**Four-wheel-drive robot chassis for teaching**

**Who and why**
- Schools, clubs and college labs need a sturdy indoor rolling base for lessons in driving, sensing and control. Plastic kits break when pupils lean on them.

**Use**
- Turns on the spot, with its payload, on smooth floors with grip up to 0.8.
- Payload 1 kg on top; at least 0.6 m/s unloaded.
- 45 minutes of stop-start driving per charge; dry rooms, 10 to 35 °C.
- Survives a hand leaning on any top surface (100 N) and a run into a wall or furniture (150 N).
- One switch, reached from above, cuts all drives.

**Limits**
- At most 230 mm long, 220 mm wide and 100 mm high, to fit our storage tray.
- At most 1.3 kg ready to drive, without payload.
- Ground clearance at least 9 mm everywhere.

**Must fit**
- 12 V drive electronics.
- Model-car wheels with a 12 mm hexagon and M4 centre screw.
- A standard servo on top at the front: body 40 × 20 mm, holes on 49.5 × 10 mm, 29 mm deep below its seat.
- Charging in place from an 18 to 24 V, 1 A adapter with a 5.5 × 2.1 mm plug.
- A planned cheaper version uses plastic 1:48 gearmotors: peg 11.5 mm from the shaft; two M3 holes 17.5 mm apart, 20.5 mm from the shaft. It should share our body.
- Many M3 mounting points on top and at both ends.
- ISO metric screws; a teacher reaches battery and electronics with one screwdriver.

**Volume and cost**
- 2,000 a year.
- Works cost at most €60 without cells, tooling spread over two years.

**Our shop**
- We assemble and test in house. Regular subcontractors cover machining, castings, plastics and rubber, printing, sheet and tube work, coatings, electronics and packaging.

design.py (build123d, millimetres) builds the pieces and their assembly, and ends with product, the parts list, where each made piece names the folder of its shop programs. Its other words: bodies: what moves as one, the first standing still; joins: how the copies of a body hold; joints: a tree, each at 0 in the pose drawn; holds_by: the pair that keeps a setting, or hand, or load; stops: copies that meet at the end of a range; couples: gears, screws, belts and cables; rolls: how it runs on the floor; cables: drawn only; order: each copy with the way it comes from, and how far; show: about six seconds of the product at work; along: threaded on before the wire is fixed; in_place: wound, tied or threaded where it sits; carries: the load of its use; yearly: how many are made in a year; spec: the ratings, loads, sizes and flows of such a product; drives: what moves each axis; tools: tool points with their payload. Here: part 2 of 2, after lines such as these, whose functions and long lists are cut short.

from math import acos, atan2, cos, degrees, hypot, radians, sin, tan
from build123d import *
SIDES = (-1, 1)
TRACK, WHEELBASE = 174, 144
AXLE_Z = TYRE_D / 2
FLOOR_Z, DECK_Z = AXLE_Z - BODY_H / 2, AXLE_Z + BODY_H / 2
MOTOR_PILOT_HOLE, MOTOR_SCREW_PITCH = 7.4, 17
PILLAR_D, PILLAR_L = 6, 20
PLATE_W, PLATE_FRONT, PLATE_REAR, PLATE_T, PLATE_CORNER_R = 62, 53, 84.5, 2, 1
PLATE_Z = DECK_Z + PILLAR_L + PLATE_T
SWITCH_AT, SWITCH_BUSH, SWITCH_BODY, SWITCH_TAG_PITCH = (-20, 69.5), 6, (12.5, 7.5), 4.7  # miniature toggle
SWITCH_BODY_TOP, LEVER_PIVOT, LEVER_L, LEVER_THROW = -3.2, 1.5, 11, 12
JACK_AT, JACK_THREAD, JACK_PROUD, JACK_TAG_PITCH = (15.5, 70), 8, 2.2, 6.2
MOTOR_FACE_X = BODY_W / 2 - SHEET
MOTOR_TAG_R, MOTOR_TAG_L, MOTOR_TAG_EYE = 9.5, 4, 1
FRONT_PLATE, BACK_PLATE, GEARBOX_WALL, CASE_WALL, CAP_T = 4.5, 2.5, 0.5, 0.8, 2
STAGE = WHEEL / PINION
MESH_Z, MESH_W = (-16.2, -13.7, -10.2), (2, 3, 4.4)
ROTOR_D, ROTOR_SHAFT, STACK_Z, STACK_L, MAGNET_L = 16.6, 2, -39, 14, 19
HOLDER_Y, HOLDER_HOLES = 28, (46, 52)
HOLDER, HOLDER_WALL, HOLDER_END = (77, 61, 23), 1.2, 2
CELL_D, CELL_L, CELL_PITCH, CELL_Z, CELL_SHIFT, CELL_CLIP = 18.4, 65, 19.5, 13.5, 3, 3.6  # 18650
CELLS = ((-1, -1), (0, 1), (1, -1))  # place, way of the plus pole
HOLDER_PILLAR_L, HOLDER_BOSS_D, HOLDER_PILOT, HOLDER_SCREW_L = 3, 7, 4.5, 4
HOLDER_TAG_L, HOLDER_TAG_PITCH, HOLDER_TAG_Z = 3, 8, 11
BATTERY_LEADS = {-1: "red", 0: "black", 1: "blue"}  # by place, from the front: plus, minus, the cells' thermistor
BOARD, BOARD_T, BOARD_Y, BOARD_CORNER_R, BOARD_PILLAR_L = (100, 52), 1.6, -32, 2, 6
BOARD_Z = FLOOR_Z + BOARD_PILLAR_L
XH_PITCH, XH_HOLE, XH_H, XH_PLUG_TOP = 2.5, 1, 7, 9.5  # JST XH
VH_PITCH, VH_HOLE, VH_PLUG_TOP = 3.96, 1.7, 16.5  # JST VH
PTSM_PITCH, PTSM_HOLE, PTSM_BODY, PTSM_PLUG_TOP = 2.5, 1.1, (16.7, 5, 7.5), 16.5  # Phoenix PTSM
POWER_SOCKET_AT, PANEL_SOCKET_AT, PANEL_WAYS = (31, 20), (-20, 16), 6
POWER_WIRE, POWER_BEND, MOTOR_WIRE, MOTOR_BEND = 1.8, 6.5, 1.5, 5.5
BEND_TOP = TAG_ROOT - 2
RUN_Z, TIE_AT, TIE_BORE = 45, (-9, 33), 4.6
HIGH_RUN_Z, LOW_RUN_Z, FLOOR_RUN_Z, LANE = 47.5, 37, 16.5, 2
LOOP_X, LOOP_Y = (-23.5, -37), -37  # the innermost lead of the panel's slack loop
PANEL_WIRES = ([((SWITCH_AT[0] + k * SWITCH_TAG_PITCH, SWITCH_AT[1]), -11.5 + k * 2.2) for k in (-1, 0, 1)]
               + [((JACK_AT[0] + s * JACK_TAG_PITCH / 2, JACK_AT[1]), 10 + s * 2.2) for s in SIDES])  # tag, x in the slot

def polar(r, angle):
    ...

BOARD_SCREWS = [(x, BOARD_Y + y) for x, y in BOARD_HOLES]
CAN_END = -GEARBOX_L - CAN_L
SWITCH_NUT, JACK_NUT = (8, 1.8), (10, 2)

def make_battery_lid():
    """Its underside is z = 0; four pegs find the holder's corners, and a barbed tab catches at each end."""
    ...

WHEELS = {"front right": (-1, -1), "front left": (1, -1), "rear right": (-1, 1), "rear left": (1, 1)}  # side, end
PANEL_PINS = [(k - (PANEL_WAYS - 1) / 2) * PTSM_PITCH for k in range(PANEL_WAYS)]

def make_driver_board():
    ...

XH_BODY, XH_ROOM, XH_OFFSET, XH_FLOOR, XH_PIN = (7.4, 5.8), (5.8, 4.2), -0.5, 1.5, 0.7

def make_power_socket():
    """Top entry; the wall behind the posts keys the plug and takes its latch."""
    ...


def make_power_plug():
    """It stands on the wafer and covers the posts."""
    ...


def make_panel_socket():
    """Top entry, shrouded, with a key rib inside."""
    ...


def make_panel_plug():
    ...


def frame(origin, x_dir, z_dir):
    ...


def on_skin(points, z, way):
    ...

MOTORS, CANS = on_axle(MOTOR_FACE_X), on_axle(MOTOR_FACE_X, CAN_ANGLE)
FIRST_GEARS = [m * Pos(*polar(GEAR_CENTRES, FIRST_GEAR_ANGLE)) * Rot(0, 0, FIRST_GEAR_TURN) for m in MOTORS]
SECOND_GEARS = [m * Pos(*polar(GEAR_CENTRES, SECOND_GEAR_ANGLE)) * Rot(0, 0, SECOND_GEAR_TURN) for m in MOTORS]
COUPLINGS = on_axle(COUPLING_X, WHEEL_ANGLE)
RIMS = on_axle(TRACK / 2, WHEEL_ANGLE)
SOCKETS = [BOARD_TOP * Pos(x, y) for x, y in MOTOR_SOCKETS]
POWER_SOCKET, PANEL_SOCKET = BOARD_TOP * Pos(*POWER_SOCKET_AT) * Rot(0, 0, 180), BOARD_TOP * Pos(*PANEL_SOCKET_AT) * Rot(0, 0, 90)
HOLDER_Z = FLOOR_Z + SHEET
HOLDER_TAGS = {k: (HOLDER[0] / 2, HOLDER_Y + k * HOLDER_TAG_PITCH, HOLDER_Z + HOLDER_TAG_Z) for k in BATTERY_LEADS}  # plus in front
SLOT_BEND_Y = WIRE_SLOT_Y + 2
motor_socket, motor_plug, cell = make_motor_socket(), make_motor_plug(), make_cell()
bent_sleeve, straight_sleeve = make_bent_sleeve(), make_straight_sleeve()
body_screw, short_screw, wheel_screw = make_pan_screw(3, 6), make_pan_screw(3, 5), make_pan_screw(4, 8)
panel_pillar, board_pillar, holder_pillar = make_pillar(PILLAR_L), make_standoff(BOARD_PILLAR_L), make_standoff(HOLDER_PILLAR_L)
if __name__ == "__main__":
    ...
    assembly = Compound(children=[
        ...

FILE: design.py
        *[frame((way * (CELL_SHIFT - CELL_L / 2), HOLDER_Y + k * CELL_PITCH, HOLDER_Z + CELL_Z), (0, 1, 0), (way, 0, 0)) * cell for k, way in CELLS],  # Cell
        Pos(0, HOLDER_Y, HOLDER_Z + HOLDER[2]) * make_battery_lid(),  # Battery lid-1
        *[frame(tag, (0, 0, 1), (-1, 0, 0)) * straight_sleeve for tag in HOLDER_TAGS.values()],  # Battery sleeve
        *[Pos(x, y, FLOOR_Z) * board_pillar for x, y in BOARD_SCREWS],  # Board pillar
        *[p * short_screw for p in on_skin(BOARD_SCREWS, BOARD_Z + BOARD_T, 1)],  # Board screw
        Pos(0, BOARD_Y, BOARD_Z) * make_driver_board(),  # Driver board-1
        *[p * motor_socket for p in SOCKETS],  # Motor socket
        *[p * motor_plug for p in SOCKETS],  # Motor plug
        POWER_SOCKET * make_power_socket(),  # Power socket-1
        POWER_SOCKET * make_power_plug(),  # Power plug-1
        PANEL_SOCKET * make_panel_socket(),  # Panel socket-1
        PANEL_SOCKET * make_panel_plug(),  # Panel plug-1
    ])


# ---------------------------------------------------------------- wire routes

def wire(d, bend, colour, *corners):
    """A wire along straight runs between corners, which are rounded to the radius bend."""
    corners = [Vector(c) for c in corners]
    ways = [(b - a).normalized() for a, b in zip(corners, corners[1:])]
    points = [(corners[0], ways[0])]
    for corner, before, after in zip(corners[1:], ways, ways[1:]):
        setback = bend * tan(radians(before.get_angle(after)) / 2)
        points += [(corner - before * setback, before), (corner + after * setback, after)]
    points.append((corners[-1], ways[-1]))
    points = [p for p, last in zip(points, [None] + points) if last is None or (p[0] - last[0]).length > 0.6]
    return {"d": d, "finish": colour + " plastic", "through": [["frame", list(p), list(way)] for p, way in points]}


def from_panel(k, aside=0):
    """From the k-th tag of switch and jack, down, forward and through the deck's rear slot."""
    (x, y), to = PANEL_WIRES[k]
    low = PLATE_Z + BEND_TOP - POWER_BEND
    return [(x, y, PLATE_Z + BEND_TOP), (x, y, low), (to + aside, SLOT_BEND_Y, low)]


def through_tie(k):
    """The three switch wires lie in a triangle in the cable tie."""
    across, up = polar(1.1, (210, 90, 330)[k])
    return [(TIE_AT[0] + across, y, RUN_Z + up) for y in (SLOT_BEND_Y - 8, TIE_AT[1] - 5)]


def to_panel_plug(pin, sag=0):
    """The panel's six leads lie in a loop beside the servo bay, so the deck lifts 100 while they are plugged in."""
    x, y, z = (PANEL_SOCKET * Pos(PANEL_PINS[pin], 0, PTSM_PLUG_TOP)).position
    out_x, back_x, front_y, over = LOOP_X[0] + pin * LANE, LOOP_X[1] - pin * LANE, LOOP_Y - pin * LANE, z + POWER_BEND
    passing = [(out_x, BOARD_Y + PANEL_SOCKET_AT[1] + s * PTSM_BODY[0] / 2, HIGH_RUN_Z - sag) for s in (1, -1)]
    return [*passing, (out_x, front_y, over - sag), (back_x, front_y, over), (back_x, y, over), (x, y, over), (x, y, z)]


def battery_wire(k):
    """From the holder's left end up and forward, and down into the plug."""
    tag_x, tag_y, tag_z = HOLDER_TAGS[k]
    x, y, z = (POWER_SOCKET * Pos(k * VH_PITCH, 0, VH_PLUG_TOP)).position
    turn_x, over = tag_x + HOLDER_TAG_L + POWER_BEND + 2, z + POWER_BEND
    return wire(POWER_WIRE, POWER_BEND, BATTERY_LEADS[k],
                (tag_x + HOLDER_TAG_L, tag_y, tag_z), (turn_x, tag_y, tag_z), (turn_x, tag_y, over), (x, y, over), (x, y, z))


def motor_wire(socket, side, end, pole):
    """From the upper (1) or lower (-1) tag. Front leads turn in the bumper's hollow and pass over their motor, rear ones run along the floor."""
    tag_x, y, tag_z = side * (MOTOR_FACE_X + CAN_END - MOTOR_TAG_L), end * WHEELBASE / 2, AXLE_Z + pole * MOTOR_TAG_R
    x, plug_y, z = (socket * Pos(-side * pole * XH_PITCH / 2, XH_OFFSET, XH_PLUG_TOP)).position
    turn_x = tag_x - side * (MOTOR_BEND + 2)
    if end > 0:
        lane, aside, rise_y, over = side * (54 - pole), y - pole * 10, plug_y + 22 + 2 * pole, LOW_RUN_Z + pole
        route = [(turn_x, aside, FLOOR_RUN_Z), (lane, aside, FLOOR_RUN_Z), (lane, rise_y, FLOOR_RUN_Z), (lane, rise_y, over)]
    else:
        lane, over = side * (21 - pole * XH_PITCH / 2), HIGH_RUN_Z
        route = ([(turn_x, y - 11, over), (lane, y - 11, over)] if pole > 0 else
                 [(turn_x, y - 16, tag_z), (lane, y - 16, tag_z), (lane, y - 16, over)])
    return wire(MOTOR_WIRE, MOTOR_BEND, "red" if pole * side > 0 else "black",
                (tag_x, y, tag_z), (turn_x, y, tag_z), *route, (x, plug_y, over), (x, plug_y, z))


# ---------------------------------------------------------------- product

def copies(piece, *numbers):
    return [f"{piece}-{n}" for n in numbers]


def put(names, way, travel):
    return {"put": names, "from": way, "travel": travel}


def tapped(d, pitch, start, end, male=False):
    return {"male": male, "d": d, "pitch": pitch, "from": start, "to": end}


ABOVE, BELOW = [0, 0, 1], [0, 0, -1]
NUMBERED = [(n, name, side) for n, (name, (side, _)) in enumerate(WHEELS.items(), 1)]
FLOOR_PILLARS = copies("Holder pillar", 1, 2, 3, 4) + copies("Board pillar", 1, 2, 3, 4)
GEARMOTOR = "25GA-370 gear motor 12 V 200 rpm 2 A stall, 36:1 spur gearbox"
TOGGLE = "miniature toggle switch SPDT 6 A, short M6 x 0.75 bush"
DC_JACK = "metal panel socket M8 x 0.75 for a 5.5 x 2.1 plug, 3 A"
PANEL = {"material": "aluminium 5052-H32", "finish": "#1e1f22 paint"}


def motor_part(material, finish, grams, **more):
    return {"bought": GEARMOTOR, "material": material, "finish": finish, "grams": grams, **more}


def rail_steps(side):
    """A rail takes its eight nuts, then its two gearmotors."""
    first = 1 if side < 0 else 2
    steps = [{"put": [f"Side rail-{first}"]}, put(copies("Clinch nut", *range(first, 9, 2)), BELOW, 6), put(copies("Clinch nut", *range(first + 8, 17, 2)), ABOVE, 6)]
    for n in (first, first + 2):
        unit = [f"{p}-{n}" for p in ("Gearbox case", "Output bush", "Output shaft", "Second gear", "First gear", "Rotor", "Motor can", "Motor cap")]
        steps += [put(unit + copies("Motor magnet", 2 * n - 1, 2 * n), [-side, 0, 0], 30),
                  put(copies("Motor screw", 2 * n - 1, 2 * n), [side, 0, 0], 10), put(copies("Motor sleeve", 2 * n - 1, 2 * n), [-side, 0, 0], 8)]
    return steps


def wheel_steps(n, side):
    out = [side, 0, 0]
    across = list(COUPLINGS[n - 1].x_axis.direction)
    return [put([f"Hex coupling-{n}"], out, 20), put([f"Set screw-{n}"], across, 8),
            {"group": f"wheel {n}", "steps": [{"put": [f"Tyre-{n}"]}, put([f"Foam insert-{n}"], out, 30), put([f"Rim-{n}"], out, 30)]},
            put([f"@wheel {n}"], out, 35), put([f"Wheel screw-{n}"], out, 16)]


product = {
    "name": "4WD aluminium robot chassis",
    "yearly": 2000,
    "pieces": {
        "Floor": {"folder": "floor", **PANEL},
        "Side rail": {"folder": "side_rail", **PANEL},
        "Bumper": {"folder": "bumper", **PANEL},
        "Deck": {"folder": "deck", **PANEL},
        "Switch plate": {"folder": "switch_plate", **PANEL, "finish": "black paint"},
        "Rim": {"folder": "rim", "material": "ABS", "finish": "chrome"},
        "Tyre": {"folder": "tyre", "material": "rubber NR", "finish": "black rubber"},
        "Foam insert": {"folder": "foam_insert", "material": "foam", "finish": "grey foam"},
        "Hex coupling": {"folder": "hex_coupling", "material": "brass C360", "finish": "brass"},
        "Driver board": {"folder": "driver_board", "material": "FR4", "finish": "black plastic"},
        "Gearbox case": motor_part("steel", "chrome", 21, threads=[tapped(3, 0.5, [0, s * MOTOR_SCREW_PITCH / 2, 0], [0, s * MOTOR_SCREW_PITCH / 2, -FRONT_PLATE]) for s in SIDES]),
        "Output bush": motor_part("sintered bronze", "bronze", 1.4),
        "Output shaft": motor_part("hardened shaft steel", "steel", 4.5),
        "Second gear": motor_part("steel", "steel", 2),
        "First gear": motor_part("brass", "brass", 1.4),
        "Rotor": motor_part("electrical steel", "copper", 25),
        "Motor can": motor_part("steel", "zinc steel", 16.5),
        "Motor magnet": motor_part("ferrite", "dark grey paint", 6),
        "Motor cap": motor_part("steel", "zinc steel", 3),
        "Switch body": {"bought": TOGGLE, "material": "bakelite", "finish": "#3f6fb8 plastic", "grams": 2},
        "Switch bush": {"bought": TOGGLE, "material": "brass", "finish": "nickel", "grams": 1.7, "threads": [tapped(SWITCH_BUSH, 0.75, [0, 0, 3.2], [0, 0, -PLATE_T], True)]},
        "Switch lever": {"bought": TOGGLE, "material": "brass", "finish": "chrome", "grams": 0.5},
        "Switch nut": {"bought": "panel nut M6 x 0.75, 8 across flats", "material": "brass", "finish": "nickel", "grams": 0.4,
                       "threads": [tapped(SWITCH_BUSH, 0.75, [0, 0, SWITCH_NUT[1]], [0, 0, 0])]},
        "Jack barrel": {"bought": DC_JACK, "material": "brass", "finish": "nickel", "grams": 1.6, "threads": [tapped(JACK_THREAD, 0.75, [0, 0, JACK_PROUD], [0, 0, -PLATE_T], True)]},
        "Jack insert": {"bought": DC_JACK, "material": "PBT-GF30", "finish": "black plastic", "grams": 0.8},
        "Jack nut": {"bought": "panel nut M8 x 0.75, 10 across flats", "material": "brass", "finish": "nickel", "grams": 0.6,
                     "threads": [tapped(JACK_THREAD, 0.75, [0, 0, JACK_NUT[1]], [0, 0, 0])]},
        "Battery holder": {"bought": "battery holder 3 x 18650 in series, 11.1 V, with 6 A protection board, cell balancer and thermistor (10k NTC, B 3380)",
                           "material": "PA6", "finish": "black plastic", "grams": 28},
        "Battery lid": {"bought": "snap-on lid, supplied with the holder", "material": "PA6", "finish": "black plastic", "grams": 6.5},
        "Cell": {"bought": "CELL 18650", "finish": "#23252b plastic", "grams": 45},
        "Motor socket": {"bought": "JST B2B-XH-A socket 3 A", "material": "PA6", "finish": "black plastic", "grams": 0.3},
        "Motor plug": {"bought": "JST XHP-2 keyed plug 3 A", "material": "PA6", "finish": "black plastic", "grams": 0.3},
        "Power socket": {"bought": "JST B3P-VH socket 10 A", "material": "PA6", "finish": "black plastic", "grams": 1.2},
        "Power plug": {"bought": "JST VHR-3N keyed plug 10 A", "material": "PA6", "finish": "black plastic", "grams": 1.3},
        "Panel socket": {"bought": "Phoenix PTSM 0,5/6-HV-2,5-THR socket 6 A", "material": "PA6", "finish": "black plastic", "grams": 0.7},
        "Panel plug": {"bought": "Phoenix PTSM 0,5/6-P-2,5 keyed plug 6 A", "material": "PA6", "finish": "black plastic", "grams": 1.7},
        "Battery sleeve": {"bought": "heat-shrink sleeve 3.2 x 5", "material": "rubber", "finish": "black rubber", "grams": 0.03},
        "Panel sleeve": {"bought": "heat-shrink sleeve 3.2 x 10", "material": "rubber", "finish": "black rubber", "grams": 0.05},
        "Motor sleeve": {"bought": "heat-shrink sleeve 3.2 x 5", "material": "rubber", "finish": "black rubber", "grams": 0.03},
        "Cable tie": {"bought": "cable tie 2.5 x 60", "material": "PA6", "finish": "dark grey plastic", "grams": 0.1},
        "Panel pillar": {"bought": "nylon pillar M3 x 20, tapped both ends", "material": "PA6", "finish": "white plastic", "grams": 0.5,
                         "threads": [tapped(3, 0.5, [0, 0, 0], [0, 0, PILLAR_L])]},
        "Board pillar": {"bought": f"STANDOFF M3x{BOARD_PILLAR_L}"},
        "Holder pillar": {"bought": f"STANDOFF M3x{HOLDER_PILLAR_L}"},
        "Clinch nut": {"bought": "CLINCH M3"},
        "Pillar screw": {"bought": "ISO7045 M3x8", "finish": "nickel"},
        "Holder screw": {"bought": "nylon pan head screw M3 x 4", "material": "PA6", "finish": "black plastic", "grams": 0.1,  # no metal lies under the cells
                         "threads": [tapped(3, 0.5, [0, 0, 0], [0, 0, -HOLDER_SCREW_L], True)]},
        # The five kinds below run in metal and are bought with a nylon locking patch (DIN 267-28); drawn plain
        "Board screw": {"bought": "ISO7045 M3x5", "finish": "blackened steel"},
        "Body screw": {"bought": "ISO7045 M3x6", "finish": "nickel"},
        "Motor screw": {"bought": "ISO7045 M3x5", "finish": "nickel"},
        "Wheel screw": {"bought": "ISO7045 M4x8", "finish": "nickel"},
        "Set screw": {"bought": "ISO4026 M3x4"},
    },
    "bodies": {
        "frame": ["Floor-1"],
        **{f"{name} wheel": [f"{p}-{n}" for p in ("Output shaft", "Hex coupling", "Set screw", "Rim", "Tyre", "Foam insert", "Wheel screw")] for n, name, _ in NUMBERED},
        **{f"{name} {p.lower()}": [f"{p}-{n}"] for n, name, _ in NUMBERED for p in ("Second gear", "First gear", "Rotor")},
        "lever": ["Switch lever-1"],
    },
    "joins": [
        *[[f"Clinch nut-{n}", f"Side rail-{2 - n % 2}", "press"] for n in range(1, 17)],
        *[[pillar, "Floor-1", "press"] for pillar in FLOOR_PILLARS],
        *[[f"Tyre-{n}", f"Rim-{n}", "glue"] for n, *_ in NUMBERED],
        *[[f"Motor socket-{n}", "Driver board-1", "solder"] for n, *_ in NUMBERED],
        *[[f"{name} socket-1", "Driver board-1", "solder"] for name in ("Power", "Panel")],
        # The plugs are held by their contact springs and a latch or detent, and come out by hand
        *[[f"Motor plug-{n}", f"Motor socket-{n}", "press"] for n, *_ in NUMBERED],
        *[[f"{name} plug-1", f"{name} socket-1", "press"] for name in ("Power", "Panel")],
        *[[cell, "Battery holder-1", "snap"] for cell in copies("Cell", 1, 2, 3)],
        ["Battery lid-1", "Battery holder-1", "snap"],
    ],
    "joints": [
        *[{"name": name, "type": "hinge", "on": "frame", "moves": f"{name} wheel", "at": list(RIMS[n - 1].position), "axis": [1, 0, 0]} for n, name, _ in NUMBERED],
        *[{"name": f"{name} {part}", "type": "hinge", "on": "frame", "moves": f"{name} {part}", "at": list((places[n - 1] * Pos(0, 0, z)).position), "axis": [1, 0, 0]}
          for n, name, _ in NUMBERED for part, places, z in (("second gear", SECOND_GEARS, MESH_Z[1]), ("first gear", FIRST_GEARS, MESH_Z[1]), ("rotor", MOTORS, STACK_Z))],
        {"name": "switch", "type": "hinge", "on": "frame", "moves": "lever", "at": [*SWITCH_AT, PLATE_Z + LEVER_PIVOT], "axis": [0, -1, 0],
         "range": [0, 2 * LEVER_THROW], "holds_by": ["Switch lever-1", "Switch bush-1"]},  # by the over-centre spring inside it
    ],
    "stops": [{"joint": "switch", "at": at, "between": ["Switch lever-1", "Switch bush-1"]} for at in (0, 2 * LEVER_THROW)],
    "couples": [
        {"follows": f"{name} {follower.lower()}", "drive": f"{name} {joint}".strip(), "ratio": -STAGE, "between": [f"{follower}-{n}", f"{driver}-{n}"]}
        for n, name, _ in NUMBERED
        for follower, driver, joint in (("Second gear", "Output shaft", ""), ("First gear", "Second gear", "second gear"), ("Rotor", "First gear", "first gear"))
    ],
    # The winding is an estimate: 7,200 rpm at 12 V, 6 ohm, 15 mN m an amp, 0.1 A idle. Through 35.9:1 at 65% that is 200 rpm and
    # 0.35 N m an amp: the rated torque at 0.44 A (1.2 W in the copper, 18% of stall), the peak at the drivers' limit of 1.1 A.
    # A turn on the spot with the payload asks 0.8 x 5.25 N x 144 / 174 x 32.5 = 113 N mm of each wheel, at a grip of 0.8.
    "drives": [{"joint": name, "by": [f"Motor can-{n}", f"Rotor-{n}"], "rated": 0.12, "peak": 0.35, "speed": 1200, "brake": False} for n, name, _ in NUMBERED],
    "rolls": {"along": [0, -1, 0], "wheels": [[name, f"Tyre-{n}"] for n, name, _ in NUMBERED]},
    "tools": [{"on": "Deck-1", "at": [0, 0, DECK_Z], "payload_kg": 1}],
    "carries": [{"on": ["Deck-1"], "newtons": 10}],
    # Battery rail: three 18650 cells, 11.1 V (12.6 V full), 6 A through the holder's protection; 0.5 mm2 wire.
    #   The three-way VH plug (10 A) brings it to the board's resettable 5 A fuse, and the six-way plug (6 A) on to the toggle's common.
    #   One throw feeds the motor rail, the other joins the battery to the charger, so the toggle is the stop: it cuts all drives.
    #   The deck's slot has no grommet: its edge is tumbled and coated, and the battery's leads in it lie behind the fuse.
    # Charge rail: an 18 to 24 V, 1 A adapter in the jack (3 A). Its red lead goes through a 1.5 A fuse and a blocking diode to the
    #   board's charger, which gives 1 A up to 12.55 V and then stops. The jack's pin is dead without an adapter, and a reversed
    #   or 12 V one charges nothing. Both black leads join the jack's sleeve to minus; the nylon pillars keep the plate off the body.
    #   The holder's thermistor lies on the cells, between the blue lead and minus; the charger runs only while they are at 0 to 40 C.
    # Motor rail: the battery rail behind fuse and toggle; 1.8 A at rated torque, 4.5 A at most.
    #   Each motor has a DRV8231A bridge (3.7 A peak, own dead time), an XH plug (3 A) and a 0.35 mm2 pair; a side's two share their inputs.
    #   A bridge draws 1.1 A at most, in a stall or a reversal; the 2 A of braking from full speed stay in bridge and motor.
    #   It reports its current to the controller, which stops a blocked motor after 2 s; failing that, the motor's own
    #   resettable fuse (holds 0.5 A, trips at 1 A) opens. There is no holding brake, encoder, sensor or fan.
    # Logic rail: 5 V, 0.1 A, from the board's 35 V regulator, for its controller and the radio header.
    #   The bridges' own pull-downs keep them off until the controller runs.
    "cables": [
        wire(POWER_WIRE, POWER_BEND, "red", *from_panel(0), *through_tie(0), (-8, 12, RUN_Z), *to_panel_plug(0)),
        wire(POWER_WIRE, POWER_BEND, "red", *from_panel(1), *through_tie(1), (-6.5, 11, RUN_Z + 2), *to_panel_plug(1)),
        wire(POWER_WIRE, POWER_BEND, "red", *from_panel(2), *through_tie(2), (-1, 14, RUN_Z), *to_panel_plug(2)),
        wire(POWER_WIRE, POWER_BEND, "black", *from_panel(3, -0.9), (5, SLOT_BEND_Y - 8, RUN_Z + 1), (4, 28, RUN_Z + 2), (1, 12, RUN_Z + 2), *to_panel_plug(3)),
        wire(POWER_WIRE, POWER_BEND, "black", *from_panel(3, 0.9), (8, SLOT_BEND_Y - 8, RUN_Z + 1), (6, 28, RUN_Z + 2), (3, 11, RUN_Z + 2), *to_panel_plug(4)),
        wire(POWER_WIRE, POWER_BEND, "red", *from_panel(4), (12.3, SLOT_BEND_Y - 8, RUN_Z), (15.5, 18, RUN_Z), (-4, 0, RUN_Z - 2), *to_panel_plug(5, sag=11)),
        *[battery_wire(k) for k in BATTERY_LEADS],
        *[motor_wire(socket, side, end, pole) for socket, (side, end) in zip(SOCKETS, WHEELS.values()) for pole in SIDES],
    ],
    "order": [
        {"put": ["Floor-1"]}, put(FLOOR_PILLARS, BELOW, 8),
        {"group": "right side", "steps": rail_steps(-1)}, put(["@right side"], ABOVE, 45), put(copies("Body screw", 9, 11), BELOW, 10),
        {"group": "left side", "steps": rail_steps(1)}, put(["@left side"], ABOVE, 45), put(copies("Body screw", 10, 12), BELOW, 10),
        {"group": "holder", "steps": [{"put": ["Battery holder-1"]}, put(copies("Battery sleeve", 1, 2, 3), [1, 0, 0], 8)]},
        put(["@holder"], ABOVE, 40), put(copies("Holder screw", 1, 2, 3, 4), ABOVE, 30),
        {"group": "board", "steps": [{"put": ["Driver board-1"]}, put(copies("Motor socket", 1, 2, 3, 4) + ["Power socket-1", "Panel socket-1"], ABOVE, 10)]},
        put(["@board"], ABOVE, 40), put(copies("Board screw", 1, 2, 3, 4), ABOVE, 15),
        put(copies("Motor plug", 1, 2, 3, 4) + ["Power plug-1"], ABOVE, 15),
        put(["Bumper-1"], [0, -1, 0], 30),
        {"group": "rear bumper", "steps": [{"put": ["Bumper-2"]}, put(copies("Panel pillar", 3, 4), ABOVE, 10), put(copies("Pillar screw", 3, 4), BELOW, 10)]},
        put(["@rear bumper"], [0, 1, 0], 30), put(copies("Body screw", 13, 14, 15, 16), BELOW, 10), put(copies("Body screw", 5, 6, 7, 8), ABOVE, 10),
        put(copies("Cell", 1, 2, 3), ABOVE, 25), put(["Battery lid-1"], ABOVE, 15),
        # The switch panel is wired and tested with its plug on; the plug (16.1 x 5) drops through the deck's slot (32 x 5.5).
        # Deck, switch panel and their leads then go on and come off as one, by six screws from above and that plug
        {"group": "switch panel", "steps": [
            {"put": ["Switch plate-1"]}, {"put": ["Switch body-1", "Switch bush-1", "Switch lever-1"], "path": [[0, 0, -6], [-2.5, 0, -12]]},
            {"put": ["Switch nut-1"], "path": [[0, 0, 4], [2.5, 0, 12]]},
            put(["Jack barrel-1", "Jack insert-1"], BELOW, 10), put(["Jack nut-1"], ABOVE, 10), put(copies("Panel sleeve", *range(1, 6)), BELOW, 6)]},
        {"group": "deck", "steps": [
            {"put": ["Deck-1"]}, put(copies("Panel pillar", 1, 2), ABOVE, 10), put(copies("Pillar screw", 1, 2), BELOW, 10),
            put(["@switch panel"], ABOVE, 30), put(copies("Pillar screw", 5, 6), ABOVE, 10), {"put": ["Cable tie-1"], "in_place": "tied"}]},
        put(["Panel plug-1"], ABOVE, 15), put(["@deck"], ABOVE, 45),
        put(copies("Body screw", 1, 2, 3, 4), ABOVE, 10), put(copies("Pillar screw", 7, 8), ABOVE, 10),
        *[step for n, _, side in NUMBERED for step in wheel_steps(n, side)],
    ],
    "show": [
        {"move": {"switch": 2 * LEVER_THROW}, "seconds": 0.4}, {"move": {"switch": 0}, "seconds": 0.4},
        {"move": {"roll": 250}, "seconds": 2}, {"move": {"roll": -100}, "seconds": 2.2}, {"move": {"roll": 0}, "seconds": 1},
    ],
    "spec": {"size": [200, 206, None], "grams": 1140, "volts": 12,
             # A hand leaning on deck or switch plate, and a run into a wall
             "loads": [{"on": "Deck-1", "newtons": 100, "way": BELOW}, {"on": "Switch plate-1", "newtons": 100, "way": BELOW},
                       {"on": "Bumper-1", "newtons": 150, "way": [0, 1, 0]}]},
}
